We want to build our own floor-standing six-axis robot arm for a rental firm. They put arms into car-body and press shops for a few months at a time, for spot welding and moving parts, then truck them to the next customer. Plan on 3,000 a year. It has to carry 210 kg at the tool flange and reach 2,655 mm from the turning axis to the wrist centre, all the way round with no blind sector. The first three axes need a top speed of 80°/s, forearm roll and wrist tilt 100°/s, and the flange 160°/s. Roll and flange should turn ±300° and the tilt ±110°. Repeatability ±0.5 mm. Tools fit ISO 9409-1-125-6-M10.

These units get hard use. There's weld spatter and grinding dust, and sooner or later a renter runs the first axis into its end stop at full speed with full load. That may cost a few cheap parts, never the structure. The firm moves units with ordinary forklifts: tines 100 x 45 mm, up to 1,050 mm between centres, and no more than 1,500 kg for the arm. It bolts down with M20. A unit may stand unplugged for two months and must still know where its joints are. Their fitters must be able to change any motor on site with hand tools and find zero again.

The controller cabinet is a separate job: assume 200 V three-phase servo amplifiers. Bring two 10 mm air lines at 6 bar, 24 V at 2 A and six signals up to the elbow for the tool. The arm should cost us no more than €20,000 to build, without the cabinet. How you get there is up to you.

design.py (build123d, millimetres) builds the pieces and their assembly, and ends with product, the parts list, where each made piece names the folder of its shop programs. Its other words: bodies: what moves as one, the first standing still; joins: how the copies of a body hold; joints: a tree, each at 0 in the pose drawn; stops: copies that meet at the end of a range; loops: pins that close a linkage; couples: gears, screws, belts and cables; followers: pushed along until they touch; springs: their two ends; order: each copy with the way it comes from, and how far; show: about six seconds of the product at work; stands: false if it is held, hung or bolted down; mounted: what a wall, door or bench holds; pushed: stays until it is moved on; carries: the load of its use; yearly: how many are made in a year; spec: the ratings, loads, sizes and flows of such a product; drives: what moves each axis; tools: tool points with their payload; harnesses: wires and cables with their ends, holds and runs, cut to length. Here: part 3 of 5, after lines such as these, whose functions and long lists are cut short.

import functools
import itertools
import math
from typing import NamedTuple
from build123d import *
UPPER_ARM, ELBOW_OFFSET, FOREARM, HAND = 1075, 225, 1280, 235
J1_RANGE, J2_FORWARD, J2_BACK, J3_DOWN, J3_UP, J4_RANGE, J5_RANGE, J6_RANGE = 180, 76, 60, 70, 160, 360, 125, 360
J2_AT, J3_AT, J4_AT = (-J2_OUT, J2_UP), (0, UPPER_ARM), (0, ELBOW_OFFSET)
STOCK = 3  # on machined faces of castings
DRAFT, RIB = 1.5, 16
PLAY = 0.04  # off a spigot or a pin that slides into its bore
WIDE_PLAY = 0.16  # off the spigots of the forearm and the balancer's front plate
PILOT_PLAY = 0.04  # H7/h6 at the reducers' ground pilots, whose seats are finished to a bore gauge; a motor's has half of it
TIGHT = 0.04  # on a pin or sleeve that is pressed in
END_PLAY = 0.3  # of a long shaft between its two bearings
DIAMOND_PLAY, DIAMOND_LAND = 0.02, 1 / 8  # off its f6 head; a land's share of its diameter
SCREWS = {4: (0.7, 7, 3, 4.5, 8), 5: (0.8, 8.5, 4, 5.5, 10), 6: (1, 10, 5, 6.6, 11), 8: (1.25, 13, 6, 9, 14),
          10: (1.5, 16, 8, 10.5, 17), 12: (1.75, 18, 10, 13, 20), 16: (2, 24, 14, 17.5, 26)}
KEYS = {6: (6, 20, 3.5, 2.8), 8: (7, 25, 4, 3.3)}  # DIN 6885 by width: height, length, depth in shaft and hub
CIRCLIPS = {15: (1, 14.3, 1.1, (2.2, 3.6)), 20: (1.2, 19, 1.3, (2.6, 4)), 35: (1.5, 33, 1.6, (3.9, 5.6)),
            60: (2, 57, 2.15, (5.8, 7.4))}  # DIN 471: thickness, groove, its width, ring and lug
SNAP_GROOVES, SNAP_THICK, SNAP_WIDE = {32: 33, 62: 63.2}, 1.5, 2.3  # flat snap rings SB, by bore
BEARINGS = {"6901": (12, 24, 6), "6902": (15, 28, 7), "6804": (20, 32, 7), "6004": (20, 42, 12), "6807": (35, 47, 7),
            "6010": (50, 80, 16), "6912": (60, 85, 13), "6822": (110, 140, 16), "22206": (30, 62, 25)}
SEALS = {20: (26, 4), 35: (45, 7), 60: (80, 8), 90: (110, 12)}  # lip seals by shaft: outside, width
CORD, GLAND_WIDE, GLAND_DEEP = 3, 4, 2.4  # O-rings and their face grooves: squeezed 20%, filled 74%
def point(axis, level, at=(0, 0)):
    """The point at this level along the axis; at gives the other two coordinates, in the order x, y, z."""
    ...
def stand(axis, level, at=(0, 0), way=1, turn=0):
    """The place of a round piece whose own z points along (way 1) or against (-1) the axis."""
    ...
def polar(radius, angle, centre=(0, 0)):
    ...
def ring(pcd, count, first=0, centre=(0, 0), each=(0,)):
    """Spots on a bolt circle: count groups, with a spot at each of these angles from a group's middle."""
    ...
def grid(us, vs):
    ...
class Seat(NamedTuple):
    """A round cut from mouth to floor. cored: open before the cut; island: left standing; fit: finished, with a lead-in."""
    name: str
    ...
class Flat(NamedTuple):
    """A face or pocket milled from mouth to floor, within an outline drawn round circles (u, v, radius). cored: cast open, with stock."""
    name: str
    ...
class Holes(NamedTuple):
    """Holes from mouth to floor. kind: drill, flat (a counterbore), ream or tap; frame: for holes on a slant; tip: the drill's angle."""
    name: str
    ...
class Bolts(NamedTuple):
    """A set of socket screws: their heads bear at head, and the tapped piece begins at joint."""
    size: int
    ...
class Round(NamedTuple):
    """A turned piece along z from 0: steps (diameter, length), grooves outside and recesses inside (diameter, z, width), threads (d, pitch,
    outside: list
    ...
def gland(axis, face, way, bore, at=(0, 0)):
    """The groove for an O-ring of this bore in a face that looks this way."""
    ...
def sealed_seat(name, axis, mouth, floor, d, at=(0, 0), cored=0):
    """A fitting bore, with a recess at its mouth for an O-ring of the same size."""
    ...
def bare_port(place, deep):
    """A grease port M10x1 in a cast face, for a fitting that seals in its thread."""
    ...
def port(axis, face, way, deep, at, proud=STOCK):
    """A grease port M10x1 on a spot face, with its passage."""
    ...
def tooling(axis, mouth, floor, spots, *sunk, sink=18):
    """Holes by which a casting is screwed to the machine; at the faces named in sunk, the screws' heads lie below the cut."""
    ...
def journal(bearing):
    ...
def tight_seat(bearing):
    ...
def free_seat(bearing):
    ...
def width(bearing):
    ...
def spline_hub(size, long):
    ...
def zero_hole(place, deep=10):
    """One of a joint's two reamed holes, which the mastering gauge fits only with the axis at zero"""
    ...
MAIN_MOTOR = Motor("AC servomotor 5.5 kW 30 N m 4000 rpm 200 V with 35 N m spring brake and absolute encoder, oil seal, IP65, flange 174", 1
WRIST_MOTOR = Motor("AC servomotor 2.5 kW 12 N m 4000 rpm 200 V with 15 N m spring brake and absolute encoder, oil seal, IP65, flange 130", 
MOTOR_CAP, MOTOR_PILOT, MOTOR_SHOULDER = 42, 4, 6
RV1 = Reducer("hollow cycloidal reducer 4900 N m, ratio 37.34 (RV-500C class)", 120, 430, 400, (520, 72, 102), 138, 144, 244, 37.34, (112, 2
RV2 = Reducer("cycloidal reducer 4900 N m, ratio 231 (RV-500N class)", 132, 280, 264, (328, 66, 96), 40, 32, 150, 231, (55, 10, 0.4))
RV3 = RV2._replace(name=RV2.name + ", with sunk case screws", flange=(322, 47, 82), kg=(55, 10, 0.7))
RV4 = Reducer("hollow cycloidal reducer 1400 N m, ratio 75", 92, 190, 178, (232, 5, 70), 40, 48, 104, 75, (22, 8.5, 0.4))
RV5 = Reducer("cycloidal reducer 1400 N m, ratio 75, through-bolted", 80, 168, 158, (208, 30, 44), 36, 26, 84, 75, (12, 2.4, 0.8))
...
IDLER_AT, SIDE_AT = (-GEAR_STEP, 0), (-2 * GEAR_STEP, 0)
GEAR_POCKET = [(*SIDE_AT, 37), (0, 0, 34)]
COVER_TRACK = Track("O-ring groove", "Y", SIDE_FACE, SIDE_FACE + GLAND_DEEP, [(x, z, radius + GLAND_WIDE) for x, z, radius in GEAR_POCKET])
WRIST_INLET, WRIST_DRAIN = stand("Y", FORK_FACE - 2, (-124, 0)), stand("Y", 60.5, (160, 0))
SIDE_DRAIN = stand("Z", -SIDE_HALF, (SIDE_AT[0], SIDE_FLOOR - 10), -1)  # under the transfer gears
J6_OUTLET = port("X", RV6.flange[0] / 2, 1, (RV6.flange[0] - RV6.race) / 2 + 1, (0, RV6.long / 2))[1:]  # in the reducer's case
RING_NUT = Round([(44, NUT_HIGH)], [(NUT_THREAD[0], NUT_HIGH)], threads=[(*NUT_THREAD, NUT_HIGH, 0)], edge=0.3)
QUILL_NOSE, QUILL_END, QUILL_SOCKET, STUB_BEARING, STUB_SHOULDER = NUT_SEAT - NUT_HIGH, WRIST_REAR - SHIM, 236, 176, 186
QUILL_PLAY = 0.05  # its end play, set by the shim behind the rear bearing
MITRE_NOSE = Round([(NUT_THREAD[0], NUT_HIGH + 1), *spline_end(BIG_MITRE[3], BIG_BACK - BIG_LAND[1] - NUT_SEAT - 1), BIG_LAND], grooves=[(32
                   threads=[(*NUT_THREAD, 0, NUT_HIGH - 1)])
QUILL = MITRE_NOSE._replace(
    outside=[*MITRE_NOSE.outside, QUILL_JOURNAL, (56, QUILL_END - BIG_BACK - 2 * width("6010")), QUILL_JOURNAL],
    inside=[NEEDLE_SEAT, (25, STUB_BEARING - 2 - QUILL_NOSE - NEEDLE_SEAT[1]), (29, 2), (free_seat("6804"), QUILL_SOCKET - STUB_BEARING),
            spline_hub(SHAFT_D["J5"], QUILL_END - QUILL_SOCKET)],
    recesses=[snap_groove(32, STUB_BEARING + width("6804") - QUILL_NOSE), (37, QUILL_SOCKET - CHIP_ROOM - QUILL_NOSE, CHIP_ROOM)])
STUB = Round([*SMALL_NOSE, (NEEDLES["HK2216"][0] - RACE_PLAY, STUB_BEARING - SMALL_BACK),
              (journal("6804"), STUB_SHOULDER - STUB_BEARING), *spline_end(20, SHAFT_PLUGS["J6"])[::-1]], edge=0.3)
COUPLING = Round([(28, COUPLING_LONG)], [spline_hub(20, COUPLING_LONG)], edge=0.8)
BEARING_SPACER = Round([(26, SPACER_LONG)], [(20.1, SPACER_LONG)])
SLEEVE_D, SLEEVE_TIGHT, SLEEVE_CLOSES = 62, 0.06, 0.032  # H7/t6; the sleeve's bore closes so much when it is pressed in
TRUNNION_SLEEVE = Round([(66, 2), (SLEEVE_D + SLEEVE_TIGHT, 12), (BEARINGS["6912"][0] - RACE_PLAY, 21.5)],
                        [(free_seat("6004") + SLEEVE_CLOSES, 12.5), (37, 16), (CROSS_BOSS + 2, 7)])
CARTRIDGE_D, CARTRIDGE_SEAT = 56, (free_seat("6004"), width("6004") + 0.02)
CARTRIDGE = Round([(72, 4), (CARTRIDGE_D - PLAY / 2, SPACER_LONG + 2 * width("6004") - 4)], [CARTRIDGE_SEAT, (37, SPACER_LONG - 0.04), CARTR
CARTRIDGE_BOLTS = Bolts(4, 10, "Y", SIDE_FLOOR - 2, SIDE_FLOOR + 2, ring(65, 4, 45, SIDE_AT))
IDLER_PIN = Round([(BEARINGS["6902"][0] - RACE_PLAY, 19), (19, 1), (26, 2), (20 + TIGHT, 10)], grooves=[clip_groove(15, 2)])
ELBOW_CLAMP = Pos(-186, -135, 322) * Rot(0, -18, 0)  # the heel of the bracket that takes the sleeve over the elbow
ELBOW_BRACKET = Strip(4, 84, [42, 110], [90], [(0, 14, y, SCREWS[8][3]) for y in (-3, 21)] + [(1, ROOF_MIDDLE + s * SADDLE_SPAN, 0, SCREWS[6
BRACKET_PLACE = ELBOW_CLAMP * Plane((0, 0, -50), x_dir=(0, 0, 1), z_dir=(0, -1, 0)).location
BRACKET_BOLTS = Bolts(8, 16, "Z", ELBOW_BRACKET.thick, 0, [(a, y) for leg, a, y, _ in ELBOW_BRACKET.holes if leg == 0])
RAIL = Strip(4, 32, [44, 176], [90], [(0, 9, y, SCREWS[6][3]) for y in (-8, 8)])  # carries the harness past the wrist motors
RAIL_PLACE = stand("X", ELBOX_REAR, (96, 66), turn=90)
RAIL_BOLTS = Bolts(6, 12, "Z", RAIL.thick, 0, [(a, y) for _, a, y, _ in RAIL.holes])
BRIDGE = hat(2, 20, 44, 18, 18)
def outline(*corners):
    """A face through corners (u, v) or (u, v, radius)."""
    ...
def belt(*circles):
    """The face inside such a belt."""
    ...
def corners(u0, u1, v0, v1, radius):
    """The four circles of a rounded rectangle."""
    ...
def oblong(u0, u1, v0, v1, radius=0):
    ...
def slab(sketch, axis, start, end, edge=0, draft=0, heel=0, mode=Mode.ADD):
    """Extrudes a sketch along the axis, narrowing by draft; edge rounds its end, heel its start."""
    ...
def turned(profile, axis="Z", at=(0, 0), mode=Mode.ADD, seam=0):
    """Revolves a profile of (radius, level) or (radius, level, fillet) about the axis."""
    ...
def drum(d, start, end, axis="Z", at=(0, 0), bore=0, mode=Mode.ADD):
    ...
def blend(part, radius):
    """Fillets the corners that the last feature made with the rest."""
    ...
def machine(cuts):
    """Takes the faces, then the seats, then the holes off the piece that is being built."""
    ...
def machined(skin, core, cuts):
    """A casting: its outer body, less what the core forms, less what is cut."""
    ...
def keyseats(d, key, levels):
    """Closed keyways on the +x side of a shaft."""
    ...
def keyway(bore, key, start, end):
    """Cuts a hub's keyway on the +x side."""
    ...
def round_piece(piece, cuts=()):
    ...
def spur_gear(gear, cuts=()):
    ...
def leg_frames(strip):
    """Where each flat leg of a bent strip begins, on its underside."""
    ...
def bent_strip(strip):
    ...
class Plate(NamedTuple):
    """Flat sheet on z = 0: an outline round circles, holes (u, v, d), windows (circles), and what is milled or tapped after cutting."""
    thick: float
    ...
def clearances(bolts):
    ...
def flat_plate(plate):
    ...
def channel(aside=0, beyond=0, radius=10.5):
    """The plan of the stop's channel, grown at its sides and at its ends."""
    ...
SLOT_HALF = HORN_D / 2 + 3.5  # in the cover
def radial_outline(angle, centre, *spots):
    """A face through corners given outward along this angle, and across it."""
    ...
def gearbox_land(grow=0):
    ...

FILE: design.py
@functools.cache
def elbow_skin():
    front = ELBOW_FRONT - STOCK
    with BuildPart() as elbow:
        turned([(0, HUB_FACE - STOCK), (ELBOW_R, HUB_FACE - STOCK), (ELBOW_R + 1, -140, 3), (ELBOW_R - 2, -136), (ELBOW_R - 2.5, HUB_BACK, 4), (0, HUB_BACK)], "Y")
        slab(outline((-200, -88), (-70, -126, 90), (98, -98, 22), (98, 86, 14), (-200, 86)), "Y", HUB_BACK - 6, J3_PAD + STOCK)  # barrel to the J3 motor
        slab(outline((front - 10, ELBOX_Z[0] + 2), (-130, -124, 60), (-36, -124, 7), (-36, -109, 7), (-126, -109, 20), (ELBOX_REAR, -92, 10), (ELBOX_REAR, ELBOX_Z[1], 8), (front - 10, ELBOX_Z[1])), "Y", -ELBOX_HALF - 4, ELBOX_HALF + 4, 5, heel=5)
        turned([(0, front), (ROOT_R, front), (ROOT_R + 1, -212, 14), (92, -165), (60, -165), (0, -165)], "X", J4_AT, seam=90)
        slab(belt(*gearbox_land()), "X", GEARBOX_REAR + STOCK, -222, 22)
        slab(oblong(-58, 58, 90, 160, 8), "X", -230, ELBOX_REAR - 2)
        slab(belt((-120, 20, 30), (-40, 110, 30), (-118, 168, 22), (-164, 172, 18), (-168, 90, 14)), "Y", -100, -146, 8, heel=4)  # shoulder from hub to gearbox
        for side, limit in ((-1, J3_DOWN + 1), (1, J3_UP + 1)):  # stop lugs
            lug = [(out, side * (STOP_HALF + BUFFER_HIGH + back)) for out, back in ((140, 0), (STOP_R + 18, 0), (STOP_R + 14, 16), (120, 52))]
            slab(radial_outline(STOP_ANGLE + side * limit, (0, 0), *lug), "Y", STOP_Y - 18, STOP_Y + 30, 3, heel=3)
        slab(oblong(WEB_SIDE, -40, 80, 290, 16), "X", *WEB_X)
        slab(outline((-160, 170), (-112, 170), (-112, 184), (WEB_X[1], 192, 25), (WEB_X[1], 214), (-160, 214)), "Y", -100, WEB_SIDE)  # its blend into the shoulder
        slab(outline((-116, 100), (116, 100), (86, 126, 30), (110, 160), (-110, 160), (-86, 126, 30)), "X", front, WAY_X[0])  # gussets under the forearm's flange
        slab(oblong(-212, -156, 262, 310, 12), "Y", -90, ELBOW_CLAMP.position.Y, 3)  # pad for the cable bracket
        slab(oblong(ELBOW_FRONT + 1, -152, -66, 34, 10), "Y", ELBOX_HALF - 5, ELBOX_SIDE, 3)  # pad for the outlets
        drum(24, GEARBOX_BOSS - 20, GEARBOX_BOSS, at=GEARBOX_PORT)
        slab(oblong(front, front + 26, -16, 16, 5), "Z", ELBOW_OFFSET + 110, CROWN, 2, 3)
        slab(belt(*[(*spot, 14) for spot in SHOULDER_THREADS]), "Y", -140, SHOULDER_PAD, 2)
        slab(oblong(-200, 200, -150, 400), "X", front - 20, front, mode=Mode.SUBTRACT)
    return elbow.part


@functools.cache
def elbow_core():
    with BuildPart() as core:
        turned([(0, -200), (RV3.body / 2 - STOCK, -200), (RV3.body / 2 - STOCK, HUB_BACK - 18, 2), (66, HUB_BACK - 18, 8), (64, -66, 10), (48, -62), (48, -10), (0, -10)], "Y")
        slab(outline(*BARREL_HOLLOW), "Y", -102, BARREL_ROOF)
        for x, z in J3_MOTOR_BOLTS.spots:  # leaves a boss round each of the motor's threads
            slab(belt((x, z, 13), (x, z + math.copysign(40, z), 13)), "Y", BARREL_ROOF, BARREL_ROOF - 16, 4, mode=Mode.SUBTRACT)
        with BuildSketch(mode=Mode.PRIVATE) as gears:
            with Locations(J4_AT):
                Circle(68)
            for axis, pinion in PINIONS.items():
                with Locations(MOTOR_AT[axis]):
                    Circle(pinion.tip / 2 + 5)
        slab(gears.sketch_local, "X", GEARBOX_FLOOR, GEARBOX_REAR + 20)
        slab(oblong(-92, 92, -58, 82, 14), "X", WAY_X[0], ELBOX_REAR - 16, 8, heel=8)  # junction box
        slab(outline((-92, -58, 14), (92, -58, 14), (92, LINTEL, 40), (-92, LINTEL, 40)), "X", ELBOW_FRONT - 30, WAY_X[0] + 10)  # its mouth
        slab(outline(*ELBOX_FLOOR), "Y", -94, 94, 4, heel=4)
        slab(oblong(-229, -165, -56, 42, 8), "Y", 80, ELBOX_SIDE - 27)
        for y0, y1 in ((-130, -50), (56, 130)):  # ways for the harness, in at the left and out at the right
            slab(oblong(y0, y1, 62, 118, 10), "X", *WAY_X, 6, heel=6)
    return core.part


ELBOW_JIGS = (tooling("Y", HUB_FACE - STOCK, HUB_BACK, [polar(153.5, a) for a in (-90, -45, 15, 60)], HUB_FACE - STOCK, sink=16),
              tooling("X", ELBOX_REAR, ELBOX_REAR - 16, grid((-15, 72), (-38, 22))))
ELBOW_CUTS = [
    *ELBOW_JIGS[0], *ELBOW_JIGS[1],
    Seat("J3 ring face", "Y", HUB_FACE - STOCK, HUB_FACE, 2 * ELBOW_R + 6, cored=268), *sealed_seat("J3 case seat", "Y", HUB_FACE, HUB_FACE + 32, RV3.body, cored=268),
    J3_CASE_BOLTS.tapped(), BRACKET_BOLTS.tapped(frame=BRACKET_PLACE), RAIL_BOLTS.tapped(frame=RAIL_PLACE),
    Flat("J3 motor pad", "Y", J3_PAD + STOCK, J3_PAD, corners(-89, 110, -88, 98, 12)), motor_seat(MAIN_MOTOR, "Y", J3_PAD, (0, 0), 90),
    gland("Y", J3_PAD, 1, 130), J3_MOTOR_BOLTS.tapped(), *port("Y", HUB_BACK - 1, 1, 22, J3_PORT),
    Flat("front face", "X", ELBOW_FRONT - STOCK, ELBOW_FRONT, corners(-150, 150, -100, 375, 32)),
    Seat("forearm pilot", "X", ELBOW_FRONT, ELBOW_FRONT + 6, ROOT_PILOT, J4_AT, fit=True), ROOT_BOLTS.tapped(), ELBOX_BOLTS.tapped(),
    Flat("gearbox face", "X", GEARBOX_REAR + STOCK, GEARBOX_REAR, gearbox_land(1)),
    Seat("J4 shaft bearing seat", "X", GEARBOX_FLOOR, ROOT_BEARING, tight_seat("6912"), J4_AT, fit=True),
    Seat("lip seal seat", "X", ROOT_BEARING, ROOT_SEAL, SEALS[60][0], J4_AT, fit=True), Seat("shaft passage", "X", ELBOW_FRONT + 6, ROOT_SEAL + 0.5, 68, J4_AT),
    *[Seat("pinion bearing seat", "X", GEARBOX_FLOOR, PINION_TIP - 2, free_seat("6804"), MOTOR_AT[axis], fit=True) for axis in ("J4", "J5")],
    MOTOR_PLATE_BOLTS.tapped(), zero_hole(stand("X", ELBOW_R - 2.5, (HUB_BACK - 11, 0))),
    Holes("crown thread", "Z", CROWN, CROWN - 12, 8, [(ELBOW_FRONT + 11, 0)], "tap", 1.25), Holes("pad threads", "Y", SHOULDER_PAD, SHOULDER_PAD + 14, 8, SHOULDER_THREADS, "tap", 1.25),
    Holes("dowel holes", "X", GEARBOX_REAR, GEARBOX_REAR - SMALL_SUNK, SMALL_DOWEL[0], PLATE_DOWELS, "ream"), *port("Z", GEARBOX_BOSS, 1, 66, GEARBOX_PORT)[1:], *bare_port(GEARBOX_DRAIN, 28),
    Holes("outlets", "Y", ELBOX_SIDE, ELBOX_SIDE - 31, UNION_THREAD[0], [*AIR_OUTLETS, TOOL_SOCKET], "tap", UNION_THREAD[1])]


def make_elbow_housing():
    return machined(elbow_skin(), elbow_core(), ELBOW_CUTS)


@functools.cache
def motor_plate_skin():
    with BuildPart() as plate:
        shape = belt((-60, 98, 10), (60, 98, 10), (100, 186, -30), (123, 226, 10), (123, 344, 10), (-123, 344, 10), (-123, 226, 10), (-100, 186, -30))
        slab(shape, "X", GEARBOX_REAR - STOCK, MOTOR_FACE + STOCK, draft=DRAFT)
        slab(belt(*gearbox_land()), "X", GEARBOX_REAR - STOCK, MOTOR_FACE + STOCK, draft=DRAFT)
    return plate.part


MOTOR_PLATE_CUTS = [
    *[Flat("face", "X", x + way * STOCK, x, corners(-150, 150, 75, 370, 32)) for x, way in ((GEARBOX_REAR, -1), (MOTOR_FACE, 1))],
    Seat("J6 shaft bearing seat", "X", GEARBOX_REAR, SHAFT_ENDS["J6"][0], free_seat("6901"), J4_AT, fit=True),
    Seat("relief for its inner ring", "X", SHAFT_ENDS["J6"][0], SHAFT_ENDS["J6"][0] + 1.5, 20, J4_AT),
    Holes("dowel holes", "X", GEARBOX_REAR, GEARBOX_REAR + 9, SMALL_DOWEL[0], PLATE_DOWELS, "ream"),
    *[cut for at in MOTOR_AT.values() for cut in (motor_seat(WRIST_MOTOR, "X", MOTOR_FACE, at, 0), gland("X", MOTOR_FACE, 1, 120, at))], PLATE_TRACK,
    *[Seat("pinion passage", "X", MOTOR_FACE - 5, GEARBOX_REAR - 0.5, PINIONS[a].tip + 4, at) for a, at in MOTOR_AT.items()],
    MOTOR_PLATE_BOLTS.sunk(MOTOR_FACE), MOTOR_PLATE_BOLTS.through(), WRIST_MOTOR_BOLTS.tapped()]


def make_motor_plate():
    return machined(motor_plate_skin(), None, MOTOR_PLATE_CUTS)


@functools.cache
def forearm_skin():
    root, nose = ELBOW_FRONT - ROOT_FLANGE, FOREARM_END + NOSE_FLANGE
    with BuildPart() as forearm:
        turned([(0, ELBOW_FRONT + 8), (80, ELBOW_FRONT + 8), (84, ELBOW_FRONT + STOCK), (ROOT_R, ELBOW_FRONT + STOCK), (ROOT_R, root - 1, 3), (98, root - 2, 6), (TUBE_R, -372, 200), (TUBE_R, -836, 20), (TUBE_R + 4, -848, 20),
                (TUBE_R + 4, -884, 20), (94, nose + 2, 5), (NOSE_R, nose + 1, 4), (NOSE_R, FOREARM_END - STOCK), (0, FOREARM_END - STOCK)], "X", J4_AT, seam=-90)
        for x in FOREARM_LUGS:
            slab(oblong(x - 15, x + 15, -34, 34, 12), "Z", ELBOW_OFFSET + 55, ELBOW_OFFSET + TUBE_R + 10, 2, 4)
            blend(forearm, 4)
    return forearm.part


@functools.cache
def forearm_core():
    with BuildPart() as core:
        inner = TUBE_R - TUBE_WALL
        turned([(0, ELBOW_FRONT + 82), (inner, ELBOW_FRONT + 80), (inner, -258), (78, -278, 10), (inner, -372, 100), (inner, -850, 10), (35, NOSE_SEAL + 5), (35, J4_SPURS - 3),
                (SPUR_ROOM / 2 - STOCK, J4_SPURS - 4), (SPUR_ROOM / 2 - STOCK, FOREARM_END + 7), (86, FOREARM_END + 6), (87, FOREARM_END - 70), (0, FOREARM_END - 72)], "X", J4_AT, seam=-90)
    return core.part

FOREARM_CUTS = [
    Seat("spigot end", "X", ELBOW_FRONT + 8, ELBOW_FRONT + 5, 2 * ROOT_R + 6, J4_AT, 116),
    Seat("root face", "X", ELBOW_FRONT + 5, ELBOW_FRONT, 2 * ROOT_R + 6, J4_AT, island=ROOT_PILOT - WIDE_PLAY),
    Seat("nose face", "X", FOREARM_END - STOCK, FOREARM_END, 2 * NOSE_R + 6, J4_AT, 168),
    *sealed_seat("J4 case seat", "X", FOREARM_END, FOREARM_END + 10, RV4.body, J4_AT, 154), Seat("room for the spur gears", "X", FOREARM_END + 10, J4_SPURS, SPUR_ROOM, J4_AT, 66),
    Seat("J4 shaft bearing seat", "X", J4_SPURS, NOSE_BEARING + width("6912") + END_PLAY, free_seat("6912"), J4_AT, 66, True),
    Seat("lip seal seat", "X", NOSE_BEARING + width("6912") + END_PLAY, NOSE_SEAL, SEALS[60][0], J4_AT, 66, True),
    ROOT_BOLTS.through(ELBOW_FRONT, ROOT_BOLTS.head), J4_CASE_BOLTS.through(FOREARM_END, J4_CASE_BOLTS.head),
    Seat("back of the root flange", "X", ROOT_BOLTS.head - 5, ROOT_BOLTS.head, 2 * ROOT_R + 6, J4_AT, island=208),
    Seat("back of the nose flange", "X", J4_CASE_BOLTS.head + 5, J4_CASE_BOLTS.head, 2 * NOSE_R + 6, J4_AT, island=194),
    Holes("equipment threads", "Z", ELBOW_OFFSET + TUBE_R + 10, ELBOW_OFFSET + TUBE_R - 2, 8, grid(FOREARM_LUGS, (-20, 20)), "tap", 1.25),
    *bare_port(J4_INLET, 38), *bare_port(J4_DRAIN, 38), zero_hole(stand("Y", NOSE_R, (FOREARM_END + 15, ELBOW_OFFSET)))]


def make_forearm():
    return machined(forearm_skin(), forearm_core(), FOREARM_CUTS)


@functools.cache
def wrist_skin():
    with BuildPart() as wrist:
        turned([(0, 0), (53, 0), (56, 105, 100), (66, COLLAR_FRONT - 3, 3), (COLLAR_R - 6, COLLAR_FRONT - 2, 7), (COLLAR_R - 5, 246), (COLLAR_R, 250, 3),
                (COLLAR_R, WRIST_REAR + 4 + STOCK), (0, WRIST_REAR + 4 + STOCK)], "X")
        for side in (-1, 1):  # flats that let the hand fold back
            slab(outline((20, side * NECK_FLAT), (200, side * NECK_FLAT, 30), (224, side * 70), (20, side * 70)), "Y", -60, 60, mode=Mode.SUBTRACT)
        turned([(0, WRIST_LEFT - STOCK), (55, WRIST_LEFT - STOCK), (59, 14, 15), (74, 30, 6), (74, WRIST_HALF + STOCK), (0, WRIST_HALF + STOCK)], "Y", seam=180)
    return wrist.part


@functools.cache
def wrist_core():
    with BuildPart() as core:
        turned([(0, 0), (NECK_BORE / 2 - STOCK, 0), (NECK_BORE / 2 - STOCK, 80), (42, 86), (42, WRIST_REAR - 27), (37, WRIST_REAR - 21), (37, WRIST_REAR + 50), (0, WRIST_REAR + 50)], "X")
        drum(BEVEL_ROOM - 2 * STOCK, -34, WRIST_HALF + 40, "Y")
        slab(oblong(-50, 26, -50, 50), "Y", -50, -34, mode=Mode.SUBTRACT)
    return core.part


WRIST_CUTS = [
    Seat("rear face", "X", WRIST_REAR + 4 + STOCK, WRIST_REAR + 4, 2 * COLLAR_R + 4, cored=70),
    Seat("J4 carrier seat", "X", WRIST_REAR + 4, WRIST_REAR, RV4.race - 2 * RV_GAP, cored=70, fit=True),
    *sealed_seat("rear quill bearing seat", "X", WRIST_REAR, WRIST_REAR - 28, free_seat("6010"), cored=70),
    Seat("front quill bearing seat", "X", BIG_BACK + 28, BIG_BACK - QUILL_PLAY, free_seat("6010"), cored=68, fit=True),
    Seat("room for the mitre gear", "X", BIG_BACK - QUILL_PLAY, 24, NECK_BORE, cored=68), zero_hole(stand("Y", COLLAR_R, (WRIST_REAR - 10, 0))),
    Seat("back of the collar", "X", COLLAR_FRONT - 5, COLLAR_FRONT, 2 * COLLAR_R + 4, island=140), J4_CARRIER_BOLTS.through(WRIST_REAR, COLLAR_FRONT),
    Seat("J5 carrier face", "Y", WRIST_HALF + STOCK, WRIST_HALF, 152, cored=76), gland("Y", WRIST_HALF, 1, 134), *bare_port(WRIST_DRAIN, 20),
    Seat("bevel room", "Y", WRIST_HALF, -SMALL_BACK, BEVEL_ROOM, fit=True),
    Seat("cross shaft bearing seat", "Y", -SMALL_BACK, -SMALL_BACK - width("6004"), tight_seat("6004"), fit=True), J5_CARRIER_BOLTS.tapped(),
    Seat("left face", "Y", WRIST_LEFT - STOCK, WRIST_LEFT, 116),
    Seat("boss face", "Y", WRIST_LEFT, CROSS_BOSS_FACE, CROSS_BOSS + 10),
    Seat("seat for lip seal and fork bearing", "Y", WRIST_LEFT, FORK_FLOOR, tight_seat("6912"), fit=True, island=CROSS_BOSS),
    Seat("relief for its inner ring", "Y", FORK_FLOOR, FORK_FLOOR + 0.5, 76, island=CROSS_BOSS), Seat("shaft passage", "Y", CROSS_BOSS_FACE, -49, 37)]


def make_wrist_body():
    return machined(wrist_skin(), wrist_core(), WRIST_CUTS)


@functools.cache
def tilt_skin():
    front = TILT_FRONT - STOCK
    with BuildPart() as tilt:
        turned([(0, front), (TILT_R, front), (TILT_R, -152, 2), (94, -138, 10), (56, -116, 10), (0, -116)], "X")
        slab(oblong(-200, 0, -120, 120), "Y", -130, SIDE_FACE - STOCK, mode=Mode.SUBTRACT)
        drum(70, -FORK_HALF - 4, FORK_HALF + 4, "Y", SIDE_AT)
        drum(80, LEFT_ARM - 4, LEFT_ARM + 6, "Y", SIDE_AT)  # under the cartridge's screws
        slab(belt(*SIDE_OUTLINE), "Y", SIDE_FACE - STOCK, LEFT_ARM, 4)  # left arm, which holds the transfer gears
        slab(belt((0, 0, FORK_R), (-148, 48, 8), (-148, -48, 8)), "Y", FORK_FACE - 2, FORK_HALF, 5)  # right arm, a ring round the J5 reducer
        drum(2 * FORK_R - 1, FORK_FACE - 4, FORK_FACE + STOCK, "Y")
    return tilt.part


@functools.cache
def tilt_core():
    with BuildPart() as core:
        drum(RV5.body - 2 * STOCK, FORK_HALF - 0.5, FORK_FACE + 20, "Y")
    return core.part


TILT_CUTS = [
    Seat("J5 ring face", "Y", FORK_FACE + STOCK, FORK_FACE, 2 * FORK_R + 4, cored=158),
    Seat("J5 case seat", "Y", FORK_FACE, WRIST_HALF - 2, RV5.body, cored=158, fit=True), J5_CASE_BOLTS.tapped(),
    Flat("cover face", "Y", SIDE_FACE - STOCK, SIDE_FACE, corners(-180, 75, -80, 80, 12)),
    Flat("gear pocket", "Y", SIDE_FACE, SIDE_FLOOR, GEAR_POCKET), Seat("trunnion sleeve seat", "Y", SIDE_FLOOR, LEFT_ARM + 1, SLEEVE_D, fit=True),
    Seat("cartridge flange seat", "Y", SIDE_FLOOR, CARTRIDGE_BOLTS.joint, 73, SIDE_AT), Seat("cartridge seat", "Y", CARTRIDGE_BOLTS.joint, -5, CARTRIDGE_D, SIDE_AT, fit=True),
    CARTRIDGE_BOLTS.tapped(), zero_hole(stand("Z", SIDE_HALF, (0, -85))), zero_hole(stand("Z", TILT_R, (TILT_FRONT + 5.5, 0))),
    Holes("idler pin hole", "Y", SIDE_FLOOR, LEFT_ARM + 1, 20, [IDLER_AT], "ream"), SIDE_BOLTS.tapped(), COVER_TRACK, *bare_port(WRIST_INLET, 62), *bare_port(SIDE_DRAIN, 30),
    Seat("front face", "X", TILT_FRONT - STOCK, TILT_FRONT, 2 * TILT_R + 6), Seat("J6 case seat", "X", TILT_FRONT, TILT_FRONT + 6, RV6.body, fit=True),
    Seat("room for the spur gears", "X", TILT_FRONT + 6, -147, 144), Seat("bevel room", "X", -147, -110, 60), gland("X", TILT_FRONT, -1, 168), J6_CASE_BOLTS.tapped()]


def make_tilt_housing():
    return machined(tilt_skin(), tilt_core(), TILT_CUTS)


@functools.cache
def j5_cover_skin():
    face, top = J5_COVER_Y
    with BuildPart() as cover:
        turned([(0, face - STOCK), (FORK_R + 0.5, face - STOCK), (FORK_R - 1, top - 2, 3), (78, top - 2, 3), (72, J5_DOME, 5), (0, J5_DOME)], "Y")
    return cover.part


@functools.cache
def j5_cover_core():
    face, top = J5_COVER_Y
    with BuildPart() as core:
        turned([(0, top - 7), (80, top - 7, 5), (81, face - STOCK), (79, face - 30), (0, face - 30)], "Y")
    return core.part


J5_COVER_PORTS = Holes("grease ports", "Y", J5_DOME, J5_DOME - 15, 10, J5_PORTS, "tap", 1)
J5_COVER_CUTS = [Seat("joint face", "Y", J5_COVER_Y[0] - STOCK, J5_COVER_Y[0], 2 * FORK_R + 6, cored=156),
                 *sealed_seat("J5 case seat", "Y", J5_COVER_Y[0], 132, RV5.body, cored=156), J5_COVER_PORTS,
                 Seat("input bearing seat", "Y", J5_COVER_Y[1] - 7, J5_COVER_Y[1] + 1, J5_TIP[1], fit=True),
                 J5_CASE_BOLTS.sunk(J5_COVER_Y[1]), J5_CASE_BOLTS.through(floor=J5_COVER_Y[0] - STOCK)]


def make_j5_cover():
    return machined(j5_cover_skin(), j5_cover_core(), J5_COVER_CUTS)


# ---------------------------------------------------------------- turned pieces and gears
def own(place, *cuts):
    """Holes that a link's screws need, in the frame of the round piece at this place."""
    back, moved = place.inverse(), []
    for cut in cuts:
        mouths = [(back * Pos(point(cut.axis, cut.mouth, spot))).position for spot in cut.spots]
        floor = (back * Pos(point(cut.axis, cut.floor))).position.Z
        moved.append(cut._replace(axis="Z", mouth=round(mouths[0].Z, 3), floor=round(floor, 3), spots=[(p.X, p.Y) for p in mouths]))
    return moved


PIPE_PLACE, J1_GEAR_PLACE = stand("Z", DECK - PIPE_PILOT[1]), stand("Z", J1_GEAR_Z)
GUIDE_PLACE, FLANGE_PLACE = stand("X", GUIDE_BOLTS.head), stand("X", -HAND)
ROD_PIN_PLACE = stand("Y", ROD_PIN_BOLTS.joint - ROD_PIN.outside[0][1], (CRANK, 0))
TRUNNION_PLACES = [stand("Y", b.joint + b.way * TRUNNION_PIN.outside[0][1], TRUNNION, -b.way) for b in TRUNNION_BOLTS]
PIPE_CUTS = own(PIPE_PLACE, PIPE_BOLTS.through(DECK, PIPE_BOLTS.head))
J1_GEAR_CUTS = own(J1_GEAR_PLACE, J1_GEAR_BOLTS.through())
GUIDE_CUTS = own(GUIDE_PLACE, GUIDE_BOLTS.through())
CARTRIDGE_PLACE = stand("Y", CARTRIDGE_BOLTS.head, SIDE_AT)
CARTRIDGE_CUTS = own(CARTRIDGE_PLACE, CARTRIDGE_BOLTS.through())
ROD_PIN_CUTS = own(ROD_PIN_PLACE, ROD_PIN_BOLTS.sunk(ROD_PIN_PLACE.position.Y), ROD_PIN_BOLTS.through())
TRUNNION_PIN_CUTS = [*own(TRUNNION_PLACES[0], TRUNNION_BOLTS[0].sunk(TRUNNION_PLACES[0].position.Y), TRUNNION_BOLTS[0].through()),
                     *port("Z", 0, -1, TRUNNION_PIN.length - 6, (0, 0))[1:], Holes("grease way", "X", SWIVEL_BORE / 2, 0, 3, [(0, TRUNNION_PIN.length - SWIVEL_INNER / 2)])]
FLANGE_CUTS = [*own(FLANGE_PLACE, J6_CARRIER_BOLTS.sunk(-HAND), J6_CARRIER_BOLTS.through()),
               Holes("tool threads", "Z", 0, HAND + J6_CARRIER + 3, 10, ring(TOOL_PCD, 6), "tap", SCREWS[10][0]),
               Holes("tool dowel hole", "Z", 0, 12, 10, [(0, TOOL_PCD / 2)], "ream"),
               *own(FLANGE_PLACE, Holes("dowel hole", "X", J6_CARRIER, J6_CARRIER - SMALL_SUNK, SMALL_DOWEL[0], [FLANGE_DOWEL], "ream"))]
END_CUTS = [END_BOLT.tapped()]
PINION_BOLTS = {axis: Bolts(WRIST_MOTOR.end_screw, 25, "Z", gear.inside[0][1] - PINION_WEB, gear.inside[0][1], [(0, 0)]) for axis, gear in PINIONS.items()}
PINION_CUTS = {axis: [bolt.sunk(0), bolt.through()] for axis, bolt in PINION_BOLTS.items()}
RING_NUT_CUTS = [Holes("holes for the spanner", "Z", 0, 3.5, 2.5, ring(39, 4))]


def make_cable_pipe():
    return round_piece(PIPE, PIPE_CUTS)


def make_crush_tube():
    return round_piece(CRUSH_TUBE)


def make_j1_gear():
    return spur_gear(J1_GEAR, J1_GEAR_CUTS)


def make_j1_pinion():
    return spur_gear(J1_PINION)


def make_j4_gear():
    return spur_gear(WRIST_GEARS["J4"])


def make_j4_pinion():
    return spur_gear(PINIONS["J4"], PINION_CUTS["J4"])


def make_j4_shaft():
    return round_piece(SHAFTS["J4"])


def make_j5_gear():
    return spur_gear(WRIST_GEARS["J5"])


def make_j5_pinion():
    return spur_gear(PINIONS["J5"], PINION_CUTS["J5"])


def make_j5_shaft():
    return round_piece(SHAFTS["J5"])


def make_j6_gear():
    return spur_gear(WRIST_GEARS["J6"])


def make_j6_pinion():
    return spur_gear(PINIONS["J6"], PINION_CUTS["J6"])


def make_j6_shaft():
    return round_piece(SHAFTS["J6"])


def make_quill():
    return round_piece(QUILL)


def make_ring_nut():
    return round_piece(RING_NUT, RING_NUT_CUTS)


def make_stub_shaft():
    return round_piece(STUB, END_CUTS)


def make_coupling():
    return round_piece(COUPLING)


def make_bearing_spacer():
    return round_piece(BEARING_SPACER)


def make_transfer_gear():
    return spur_gear(TRANSFER_GEAR, END_CUTS)


def make_idler():
    return spur_gear(IDLER)


def make_idler_pin():
    return round_piece(IDLER_PIN)


def make_trunnion_sleeve():
    return round_piece(TRUNNION_SLEEVE)


def make_cartridge():
    return round_piece(CARTRIDGE, CARTRIDGE_CUTS)


def make_tool_flange():
    return round_piece(TOOL_FLANGE, FLANGE_CUTS)


def make_balancer_rod():
    return round_piece(ROD)


def make_spring_plate():
    return round_piece(SPRING_PLATE)


def make_guide_sleeve():
    return round_piece(GUIDE, GUIDE_CUTS)


def make_trunnion_pin():
    return round_piece(TRUNNION_PIN, TRUNNION_PIN_CUTS)


def make_rod_pin():
    return round_piece(ROD_PIN, ROD_PIN_CUTS)


def make_pin_spacer():
    return round_piece(PIN_SPACER)


# ---------------------------------------------------------------- sheet and tube
ROOF = leg_frames(ELBOW_BRACKET)[1]
GEAR_COVER = Plate(SIDE_COVER, SIDE_OUTLINE, clearances(SIDE_BOLTS),
                   cuts=[Flat("seam", "Z", SIDE_COVER, SIDE_COVER - 1, [(COVER_SEAM, z, 1.6) for z in (-44, 44)]),
                         Holes("grease port", "Z", SIDE_COVER, -3, 10, [COVER_PLUG], "tap", 1)])
SLOT_END = SLIDE_LONG / 2 + STOP_TRAVEL + CRUSH + 8
STOP_COVER = Plate(STOP_COVER_THICK, channel(CHANNEL_WALL + 4, 16), clearances(STOP_BOLTS), [corners(STOP_X - SLOT_HALF, STOP_X + SLOT_HALF, -SLOT_END, SLOT_END, 6)])
CAN_LID = Plate(LID, corners(-LID_D / 2, LID_D / 2, -LID_D / 2, LID_D / 2, LID_D / 2 - 1), clearances(LID_BOLTS))
BOX_LID = Plate(ELBOX_LID, corners(-112, 112, -62, 92, 8), clearances(ELBOX_BOLTS))
CABLE_GUARD = Plate(GUARD, [(-184, 466, 8), (-96, 426, 10), (-90, 552, 6), (-172, 556, 8)], clearances(GUARD_BOLTS))
PANEL_PLACE = stand("X", BOX_REAR - PANEL)
CONNECTOR_PANEL = Plate(PANEL, corners(-PANEL_HALF, PANEL_HALF, *PANEL_Z, 6), clearances(PANEL_BOLTS),
                        [corners(y - w / 2, y + w / 2, z - h / 2, z + h / 2, 3) for (y, z), (w, h) in
                         [*((at, SOCKET_HOLE) for at in SOCKETS), (BATTERY_AT, (BATTERY_SIDE + 1, BATTERY_SIDE + 1))]],
                        own(PANEL_PLACE, *(bolts._replace(head=BOX_REAR - 10, joint=BOX_REAR - PANEL).tapped(PANEL + 3) for bolts in (SOCKET_BOLTS, BATTERY_BOLTS, PANEL_EARTH)),
                            Holes("air inlets", "X", BOX_REAR - PANEL, BOX_REAR + 3, UNION_THREAD[0], AIR_INLETS, "tap", UNION_THREAD[1])))
POCKET_CUTS = [Holes("screw holes", "X", 1, -POCKET_WALL - 1, SCREWS[16][3], grid([0], (-20, 20))),
               Holes("holes for the driver", "X", -POCKET_WIDE - 1, POCKET_WALL + 1 - POCKET_WIDE, 25, grid([0], (-20, 20)))]
POCKET_CORNER = 18


def make_cable_stand():
    return bent_strip(CABLE_STAND)


def make_cable_saddle():
    return bent_strip(SADDLE)


def make_arm_cover():
    return bent_strip(ARM_COVER)


def make_elbow_bracket():
    return bent_strip(ELBOW_BRACKET)


def make_cable_rail():
    return bent_strip(RAIL)


def make_tie_bridge():
    return bent_strip(BRIDGE)


def make_gear_cover():
    return flat_plate(GEAR_COVER)


def make_stop_cover():
    return flat_plate(STOP_COVER)


def make_can_lid():
    return flat_plate(CAN_LID)


def make_box_lid():
    return flat_plate(BOX_LID)


def make_cable_guard():
    return flat_plate(CABLE_GUARD)


def make_connector_panel():
    return flat_plate(CONNECTOR_PANEL)


def make_fork_pocket():
    with BuildPart() as pocket:
        for wall, mode in ((0, Mode.ADD), (POCKET_WALL, Mode.SUBTRACT)):
            slab(oblong(wall - POCKET_WIDE, -wall, wall - POCKET_HIGH / 2, POCKET_HIGH / 2 - wall, POCKET_CORNER - wall), "Y", -POCKET_LONG / 2, POCKET_LONG / 2, mode=mode)
        machine(POCKET_CUTS)
    return pocket.part


# ---------------------------------------------------------------- bought: reducers inside
REDUCERS = {"J1": RV1, "J2": RV2, "J3": RV3, "J4": RV4, "J5": RV5, "J6": RV6}
# where case and carrier lie, each in the frame of the link that it is screwed to
CASE_AT = {"J1": stand("Z", DECK), "J2": stand("Y", J2_CARRIER, J2_AT), "J3": stand("Y", J3_CARRIER), "J4": stand("X", J4_CARRIER, J4_AT),
           "J5": stand("Y", WRIST_HALF), "J6": stand("X", J6_CARRIER)}
CARRIER_AT = CASE_AT | {"J2": stand("Y", J2_CARRIER), "J3": stand("Y", J3_CARRIER, J3_AT, turn=30), "J4": stand("X", WRIST_REAR)}
CASE_HOLES = {"J1": [J1_CASE_BOLTS.tapped(32)], "J2": [J2_CASE_BOLTS.through()], "J3": [J3_CASE_BOLTS.sunk(ARM_NECK), J3_CASE_BOLTS.through()],
              "J4": [J4_CASE_BOLTS.tapped()], "J5": [J5_CASE_BOLTS.through()], "J6": [J6_CASE_BOLTS.sunk(-HAND), J6_CASE_BOLTS.through()]}
CARRIER_HOLES = {"J1": [J1_CARRIER_BOLTS.sunk(DECK + RV1.long), J1_CARRIER_BOLTS.through(), Holes("grease way", "Z", DECK, DECK + 48, 10, [polar(DRAIN_R, DRAIN_ANGLE)])],
                 "J2": [J2_CARRIER_BOLTS.tapped()], "J3": [J3_CARRIER_BOLTS.tapped()], "J4": [J4_CARRIER_BOLTS.tapped()],
                 "J5": [J5_CARRIER_BOLTS.sunk(WRIST_HALF + RV5.long), J5_CARRIER_BOLTS.through()],
                 "J6": [J6_CARRIER_BOLTS.tapped(), Holes("dowel hole", "X", J6_CARRIER, J6_CARRIER + 9, SMALL_DOWEL[0], [FLANGE_DOWEL], "ream")]}
J1_INPUT_HOLES = own(CASE_AT["J1"], J1_GEAR_BOLTS.tapped(13))
MOTOR_FROM_CARRIER = {"J2": J2_PAD - J2_CARRIER, "J3": J3_PAD - J3_CARRIER}
J6_LIP = 11  # the case stands over the tool flange's rim
J6_NOSE = stand("Z", SIDE_AT[0] - SHAFT_TIP - J6_CARRIER, way=-1)
THROW_ANGLE = 90 / (RING_PINS - 1)  # a quarter of a lobe, so that one disc turned over is the other


def cycloid(rv):
    """The ring pins' radius, the radius of their circle, and the cranks' throw."""
    pin = round(rv.race / 70, 1)
    circle = rv.race / 2 - pin - 0.2
    return pin, circle, round(0.6 * circle / RING_PINS, 1)


def posts(rv, grow=0):
    """The three posts that join the carrier's flanges through the discs."""
    far, near, r = 0.365 * rv.race, max(0.2 * rv.race, rv.bore / 2 + 0.12 * rv.race), 0.055 * rv.race + grow
    return [belt((*polar(near, a), r), *[(*polar(far, a + b), r) for b in (-22, 0, 22)]) for a in (60, 180, 300)]


def reducer_case(axis):
    rv = REDUCERS[axis]
    with BuildPart() as case:
        drum(rv.body - PILOT_PLAY, max(10, 0.06 * rv.long), RV_CASE * rv.long, bore=rv.race)
        d, low, high = rv.flange
        turned([(rv.race / 2, low), ((d - PILOT_PLAY) / 2, low, 1), ((d - PILOT_PLAY) / 2, high, 1), (rv.race / 2, high)])
        if axis == "J6":
            turned([(91, -J6_LIP), (d / 2 - 2, -J6_LIP, 5), (d / 2 - 1, low), (91, low)])
            machine(J6_OUTLET)
        machine(own(CASE_AT[axis], *CASE_HOLES[axis]))
    return case.part


def reducer_carrier(axis):
    rv = REDUCERS[axis]
    rim, seat, (first, second) = (rv.race - PILOT_PLAY) / 2 - RV_GAP, rv.race / 2 - RV_BEARING * rv.long, [share * rv.long for share in RV_BEARINGS]
    wide, hole, end = RV_BEARING * rv.long, rv.bore / 2, RV_CASE * rv.long
    with BuildPart() as carrier:
        turned([(hole, 0), (rim - 1, 0), (rim, 1), (rim, first), (seat, first), (seat, first + wide), (hole, first + wide)])
        for post in posts(rv):
            slab(post, "Z", first + wide, second)
        turned([(hole, second), (seat, second), (seat, second + wide), (rim, second + wide), (rim, end), (hole, end)])
        machine([Holes("crank bearings", "Z", end, 0.2 * rv.long, 0.09 * rv.race, ring(rv.cranks, 3), "flat"), *own(CARRIER_AT[axis], *CARRIER_HOLES[axis])])
        if axis == "J1":
            drum(tight_seat("6822"), end - width("6822"), end, mode=Mode.SUBTRACT)
        if axis == "J4":
            machine([Seat("relief", "Z", 0, 2, 64), Seat("lip seal seat", "Z", 2, 2 + SEALS[35][1], SEALS[35][0], fit=True)])
        if axis == "J5":
            drum(BEVEL_ROOM - PLAY, -4, 0, bore=64)
            drum(58, 0, 4, mode=Mode.SUBTRACT)
        if axis == "J6":
            machine(sealed_seat("flange pilot", "Z", 0, FLANGE_PILOT[1] + 1, FLANGE_PILOT[0]))
            drum(rv.bore + 5, 12, 14, mode=Mode.SUBTRACT)
    return carrier.part

def reducer_disc(axis):
    rv = REDUCERS[axis]
    pin, circle, throw = cycloid(rv)
    lobes = []
    for k in range(6 * (RING_PINS - 1)):
        angle = 60 * k / (RING_PINS - 1)
        out = Vector(polar(circle, angle + THROW_ANGLE)) - Vector(polar(throw * RING_PINS, angle * RING_PINS + THROW_ANGLE))
        lobes.append(Vector(polar(circle, angle + THROW_ANGLE)) - Vector(polar(throw, angle * RING_PINS + THROW_ANGLE)) - out.normalized() * (pin + 0.2))
    with BuildPart() as disc:
        with BuildSketch():
            with BuildLine():
                for k in range(0, len(lobes), 2):
                    ThreePointArc(lobes[k - 1], lobes[k], lobes[k + 1])
            make_face()
            Circle(rv.bore / 2 + throw, mode=Mode.SUBTRACT)
            with PolarLocations(rv.cranks / 2, 3):
                Circle(0.075 * rv.race, mode=Mode.SUBTRACT)
            add(posts(rv, throw + 0.3), mode=Mode.SUBTRACT)
        extrude(amount=RV_DISC * rv.long / 2, both=True)
    return disc.part


def reducer_pins(axis):
    rv = REDUCERS[axis]
    pin, circle, _ = cycloid(rv)
    with BuildPart() as pins:
        drum(2 * circle + pin, (RV_DISCS[0] + RV_DISC) * rv.long, RV_DISCS[1] * rv.long, bore=2 * circle - pin)
        with Locations((0, 0, RV_DISCS[0] * rv.long)), PolarLocations(circle, RING_PINS, THROW_ANGLE):
            Cylinder(pin, (RV_DISCS[1] + RV_DISC - RV_DISCS[0]) * rv.long, align=(Align.CENTER, Align.CENTER, Align.MIN))
    return pins.part


def reducer_crank(axis):
    rv = REDUCERS[axis]
    with BuildPart() as crank:
        drum(0.09 * rv.race, 0.2 * rv.long, RV_SPURS[0] * rv.long)
        for share, angle in zip(RV_DISCS, (THROW_ANGLE, THROW_ANGLE + 180)):
            drum(0.15 * rv.race, share * rv.long, (share + RV_DISC) * rv.long, at=polar(cycloid(rv)[2], angle))
        drum(rv.cranks - rv.sun - 0.6, RV_SPURS[0] * rv.long, RV_SPURS[1] * rv.long)
    return crank.part


def reducer_bearing(axis):
    rv = REDUCERS[axis]
    wide = RV_BEARING * rv.long
    with BuildPart() as bearing:
        with BuildSketch(Plane.XZ), Locations((rv.race / 2 - wide / 2 + 0.02, wide / 2)):
            Rectangle(wide - 0.04, wide - 0.08)
            Rectangle(0.4 * wide, wide, mode=Mode.SUBTRACT)
            RegularPolygon(0.33 * wide, 8, rotation=22.5)
        revolve(axis=Axis.Z)
    return bearing.part


def reducer_input(axis):
    rv = REDUCERS[axis]
    low, high = [share * rv.long for share in RV_SPURS]
    with BuildPart() as gear:
        if axis == "J1":  # the centre gear, round the cable pipe
            seat, wide = journal("6822"), width("6822")
            web, top = J1_GEAR_BOLTS.joint - DECK, GEAR_ROOF - DECK
            for d, start, end in ((seat, RV_CASE * rv.long - wide, top + wide), (118, RV_CASE * rv.long, top), (rv.sun, low, high), (160, web - 12, web)):
                drum(d, start, end, bore=96)
            machine(J1_INPUT_HOLES)
        elif axis in MOTOR_FROM_CARRIER:  # a long gear that is keyed and screwed to the motor's shaft
            tip, shoulder = MOTOR_FROM_CARRIER[axis] - MAIN_MOTOR.reach, MOTOR_FROM_CARRIER[axis] - MOTOR_SHOULDER
            drum(rv.sun, low, tip - 1, bore=9)
            drum(46, tip - 3, shoulder, bore=MAIN_MOTOR.shaft)
            keyway(MAIN_MOTOR.shaft, MAIN_MOTOR.key, tip, shoulder)
        elif axis == "J4":  # a hollow gear with a splined socket for the outer shaft
            room, socket = SHAFT_ENDS["J4"][1] - J4_CARRIER - rv.long - 2, SHAFT_PLUGS["J4"] - END_PLAY
            drum(rv.sun, low, rv.long, bore=37)
            with Locations((0, 0, rv.long - 2)):
                add(round_piece(Round([(70, 4 + room + socket)], [(37, 4), (62, room), spline_hub(SHAFT_D["J4"], socket)], edge=0.3)))
        elif axis == "J5":  # a shaft through the carrier, with the quill's nose for the mitre gear
            with Locations((0, 0, QUILL_NOSE - WRIST_HALF)):
                add(round_piece(MITRE_NOSE._replace(outside=[*MITRE_NOSE.outside, (50, WRIST_HALF + 3.95 - BIG_BACK)])))
            drum(rv.bore - 0.06, 0, low - 4)
            drum(rv.sun, low - 4, high)
            drum(10, high, J5_COVER_Y[1] - WRIST_HALF)
        else:  # the same with the stub shaft's nose
            drum(rv.bore + 4, 12.1, 13.9)
            drum(rv.bore - 0.06, 13.9, low - 4)
            with Locations(J6_NOSE):
                add(round_piece(Round([*SMALL_NOSE, (rv.sun, 13)]), END_CUTS))
    return gear.part


# ---------------------------------------------------------------- bought: servomotors inside
def motor_rooms(motor):
    """Along the motor: the winding's room, the brake's room; and their diameter."""
    return (motor.flange + 2, round(0.66 * motor.long)), (round(0.66 * motor.long) + 14, motor.long - 6), round(0.88 * motor.side)


def motor_sockets(motor):
    """The mouths of the power socket and the encoder socket, z pointing out."""
    if motor is MAIN_MOTOR:
        return stand("X", motor.side / 2 + 22, (0, motor.long - 30)), stand("X", motor.cap / 2 + 14, (0, motor.long + 22))
    return stand("Z", motor.long + 16, (52, 0)), stand("Z", motor.long + MOTOR_CAP + 12)


def motor_frame(motor):
    winding, brake, bore = motor_rooms(motor)
    half = motor.side / 2
    with BuildPart() as frame:
        slab(oblong(-half, half, -half, half, 0.08 * motor.side), "Z", 0, motor.flange)
        drum(motor.pilot - PILOT_PLAY / 2, -MOTOR_PILOT, 0)
        for start, end, less in ((motor.flange, winding[1], 2), (winding[1], motor.long, 0)):
            with BuildSketch(Plane.XY.offset(start)):
                RegularPolygon(half - less, 8, major_radius=False, rotation=22.5)
            extrude(amount=end - start)
        for d, start, end in ((bore, *winding), (bore, *brake), (2.2 * motor.shaft, 4, winding[0]), (2.2 * motor.shaft, winding[1] + 1, brake[0] - 1),
                              (motor.shaft + 7.1, -MOTOR_PILOT, motor.long)):
            drum(d, start, end, mode=Mode.SUBTRACT)
        machine([motor_bolts(motor, 0, "Z", 0, (0, 0)).through()])
        with Locations(motor_sockets(motor)[0]):
            Cylinder(11.5 if motor is MAIN_MOTOR else 8.5, 22 if motor is MAIN_MOTOR else 16, align=(Align.CENTER, Align.CENTER, Align.MAX))
    return frame.part


def motor_stator(motor):
    (start, end), _, bore = motor_rooms(motor)
    r = bore / 2
    with BuildPart() as stator:  # the lamination stack between its winding heads
        turned([(0.66 * r, start + 2, 4), (0.92 * r, start + 2, 4), (0.92 * r, start + 16), (r, start + 16), (r, end - 16), (0.92 * r, end - 16), (0.92 * r, end - 2, 4),
                (0.66 * r, end - 2, 4), (0.66 * r, end - 16), (0.62 * r, end - 16), (0.62 * r, start + 16), (0.66 * r, start + 16)])
    return stator.part


def shaft_thread(motor):
    return Holes("end thread", "Z", -motor.reach, 22 - motor.reach, motor.end_screw, [(0, 0)], "tap", SCREWS[motor.end_screw][0])


def motor_key(motor):
    return -(motor.reach + MOTOR_SHOULDER) / 2


def motor_rotor(motor):
    (start, end), brake, bore = motor_rooms(motor)
    with BuildPart() as rotor:
        drum(motor.shaft, -motor.reach, 0)
        drum(motor.shaft + 7, -MOTOR_SHOULDER, motor.long + 8)
        drum(0.62 * bore - 1.5, start + 16, end - 16)  # magnets
        drum(0.8 * bore, brake[0] + 2, brake[0] + 6)  # brake disc
        drum(0.6 * motor.cap, motor.long + 8, motor.long + 10)  # code disc
        machine([*keyseats(motor.shaft, motor.key, [motor_key(motor)]), shaft_thread(motor)])
    return rotor.part


def motor_bearing(motor):
    with BuildPart() as bearing:
        drum(2.2 * motor.shaft, 0, 12, bore=motor.shaft + 7.06)
    return bearing.part


def motor_brake(motor):
    _, (start, end), bore = motor_rooms(motor)
    with BuildPart() as brake:  # armature and magnet body, with the coil's groove
        drum(bore, start + 6.2, end, bore=motor.shaft + 14)
        drum(bore, start + 12, start + 13, bore=0.8 * bore, mode=Mode.SUBTRACT)
    return brake.part


def motor_encoder(motor):
    with BuildPart() as board:  # the board with its read head and chips
        drum(motor.cap - 8, motor.long + 16, motor.long + 17.6)
        slab(oblong(0.18 * motor.cap, 0.32 * motor.cap, -6, 6), "Z", motor.long + 11, motor.long + 16)
        for x, y, half in ((0, 0, 8), (-20, 8, 3), (-18, -12, 4)):
            slab(oblong(x - half, x + half, y - half, y + half), "Z", motor.long + 17.6, motor.long + 19.6)
    return board.part


def motor_cap(motor):
    r, low = motor.cap / 2, motor.long
    with BuildPart() as cap:
        with BuildSketch(Plane.XY.offset(low)) as plan:
            RegularPolygon(r, 8, major_radius=False, rotation=22.5)
            fillet(plan.vertices(), 12)
        extrude(amount=MOTOR_CAP, taper=2)
        fillet(cap.faces().sort_by(Axis.Z)[-1].edges(), 3)
        with Locations(motor_sockets(motor)[1]):
            Cylinder(6, 16, align=(Align.CENTER, Align.CENTER, Align.MAX))
        drum(motor.cap - 8, low, low + MOTOR_CAP - 3, mode=Mode.SUBTRACT)
    return cap.part


# ---------------------------------------------------------------- bought: standard parts
def hexagon(across):
    return outline(*[polar(across / math.sqrt(3), 60 * k) for k in range(6)])


@functools.cache
def socket_screw(size, length):
    _, head, socket, _, _ = SCREWS[size]
    with BuildPart() as part:
        turned([(0, -length), (size / 2 - 0.6, -length), (size / 2, 0.6 - length), (size / 2, 0), (head / 2, 0), (head / 2, 0.9 * size), (0.44 * head, size), (0, size)])
        slab(hexagon(socket), "Z", 0.45 * size, size, mode=Mode.SUBTRACT)
    return part.part


def nut(size, across, high):
    with BuildPart() as part:
        slab(hexagon(across), "Z", 0, high)
        Hole(size / 2)
    return part.part


def lock_nut():
    with BuildPart() as part:
        add(nut(6, 10, 5.2))
        turned([(3, 5.2), (4.7, 5.2), (4, 7), (3, 7)])
    return part.part


def washer(bore, d, thick):
    with BuildPart() as part:
        drum(d, 0, thick, bore=bore)
    return part.part


def ball_row(name):
    """The radius of a bearing's row of balls, and of one ball."""
    bore, d, _ = BEARINGS[name]
    return (bore + d) / 4, 0.14 * (d - bore)


def bearing_ring(name, outer):
    (bore, d, wide), (circle, ball) = BEARINGS[name], ball_row(name)
    outside, inside = (d, 2 * circle + 1.3 * ball) if outer else (2 * circle - 1.3 * ball, bore)
    with BuildPart() as part:
        add(round_piece(Round([(outside, wide)], [(inside, wide)])))
        with Locations((0, 0, wide / 2)):
            Torus(circle, ball + 0.02, mode=Mode.SUBTRACT)
    return part.part


def bearing_cage(name):
    wide, (circle, ball) = BEARINGS[name][2], ball_row(name)
    with BuildPart() as part:
        drum(2 * circle + 0.6 * ball, (wide - ball) / 2, (wide + ball) / 2, bore=2 * circle - 0.6 * ball)
        with Locations((0, 0, wide / 2)), PolarLocations(circle, min(14, int(2 * circle / ball)), 180 / 14):
            Sphere(ball)
    return part.part


def swivel_ring(outer):
    """A ring of the spherical plain bearing, about the middle of its ball."""
    with BuildPart() as part:
        if outer:
            with Locations((0, 0, -SWIVEL_OUTER / 2)):
                add(round_piece(Round([(SWIVEL_D, SWIVEL_OUTER)])))
            Sphere(SWIVEL_BALL / 2 + 0.02, mode=Mode.SUBTRACT)
        else:
            Sphere(SWIVEL_BALL / 2)
            drum(SWIVEL_D, -SWIVEL_INNER / 2, SWIVEL_INNER / 2, bore=SWIVEL_BORE, mode=Mode.INTERSECT)
    return part.part


def key(wide):
    high, long, _, _ = KEYS[wide]
    with BuildPart() as part:
        with BuildSketch():
            SlotOverall(long, wide + TIGHT / 2)  # tight in its P9 seat
        extrude(amount=high)
    return part.part


def diamond_pin(d, long, shank):
    """A round shank from z = 0, and a head that is relieved to two lands, at +y and -y."""
    head, land = (d - DIAMOND_PLAY) / 2, DIAMOND_LAND * d / 2
    with BuildPart() as pin:
        add(round_piece(Round([(d + TIGHT, long)], edge=d / 10)))
        drum(2 * d, shank, long, bore=2 * head, mode=Mode.SUBTRACT)
        for side in (-1, 1):
            slab(outline((side * land, -head), (side * 0.4 * d, 0), (side * land, head), (side * d, head), (side * d, -head)), "Z", shank, long, mode=Mode.SUBTRACT)
    return pin.part


def circlip(shaft):
    thick, groove, _, (wide, lug) = CIRCLIPS[shaft]
    with BuildPart() as part:
        with BuildSketch():
            Circle(groove / 2 + wide)
            with Locations([polar((groove + lug) / 2 - 0.1, -90 + s * 70 * lug / shaft) for s in (-1, 1)]):
                Circle(lug / 2)
                Circle(0.2 * lug, mode=Mode.SUBTRACT)
            Circle(groove / 2, mode=Mode.SUBTRACT)
            Rectangle(1, shaft, align=(Align.CENTER, Align.MAX), mode=Mode.SUBTRACT)
        extrude(amount=thick)
    return part.part


def snap_ring(bore):
    with BuildPart() as part:
        drum(SNAP_GROOVES[bore], 0, SNAP_THICK, bore=SNAP_GROOVES[bore] - 2 * SNAP_WIDE)
        slab(oblong(0, bore, -3, 3), "Z", 0, SNAP_THICK, mode=Mode.SUBTRACT)
    return part.part


def coil(name):
    wire, d, *_ = SPRINGS[name]
    with BuildPart() as spring:
        drum(d, 0, SPRING_LONG[name], bore=d - 2 * wire)
    return spring.part


def o_ring(bore):
    with BuildPart() as part:
        Torus((bore + CORD) / 2, CORD / 2)
    return part.part


def laid_ring(track):
    """An O-ring as it lies in a groove that isn't round."""
    path = belt(*track.circles).wire()
    with BuildPart() as part:
        with BuildSketch(Plane(path @ 0, z_dir=path % 0)):
            Circle(CORD / 2)
        sweep(path=path)
    return part.part
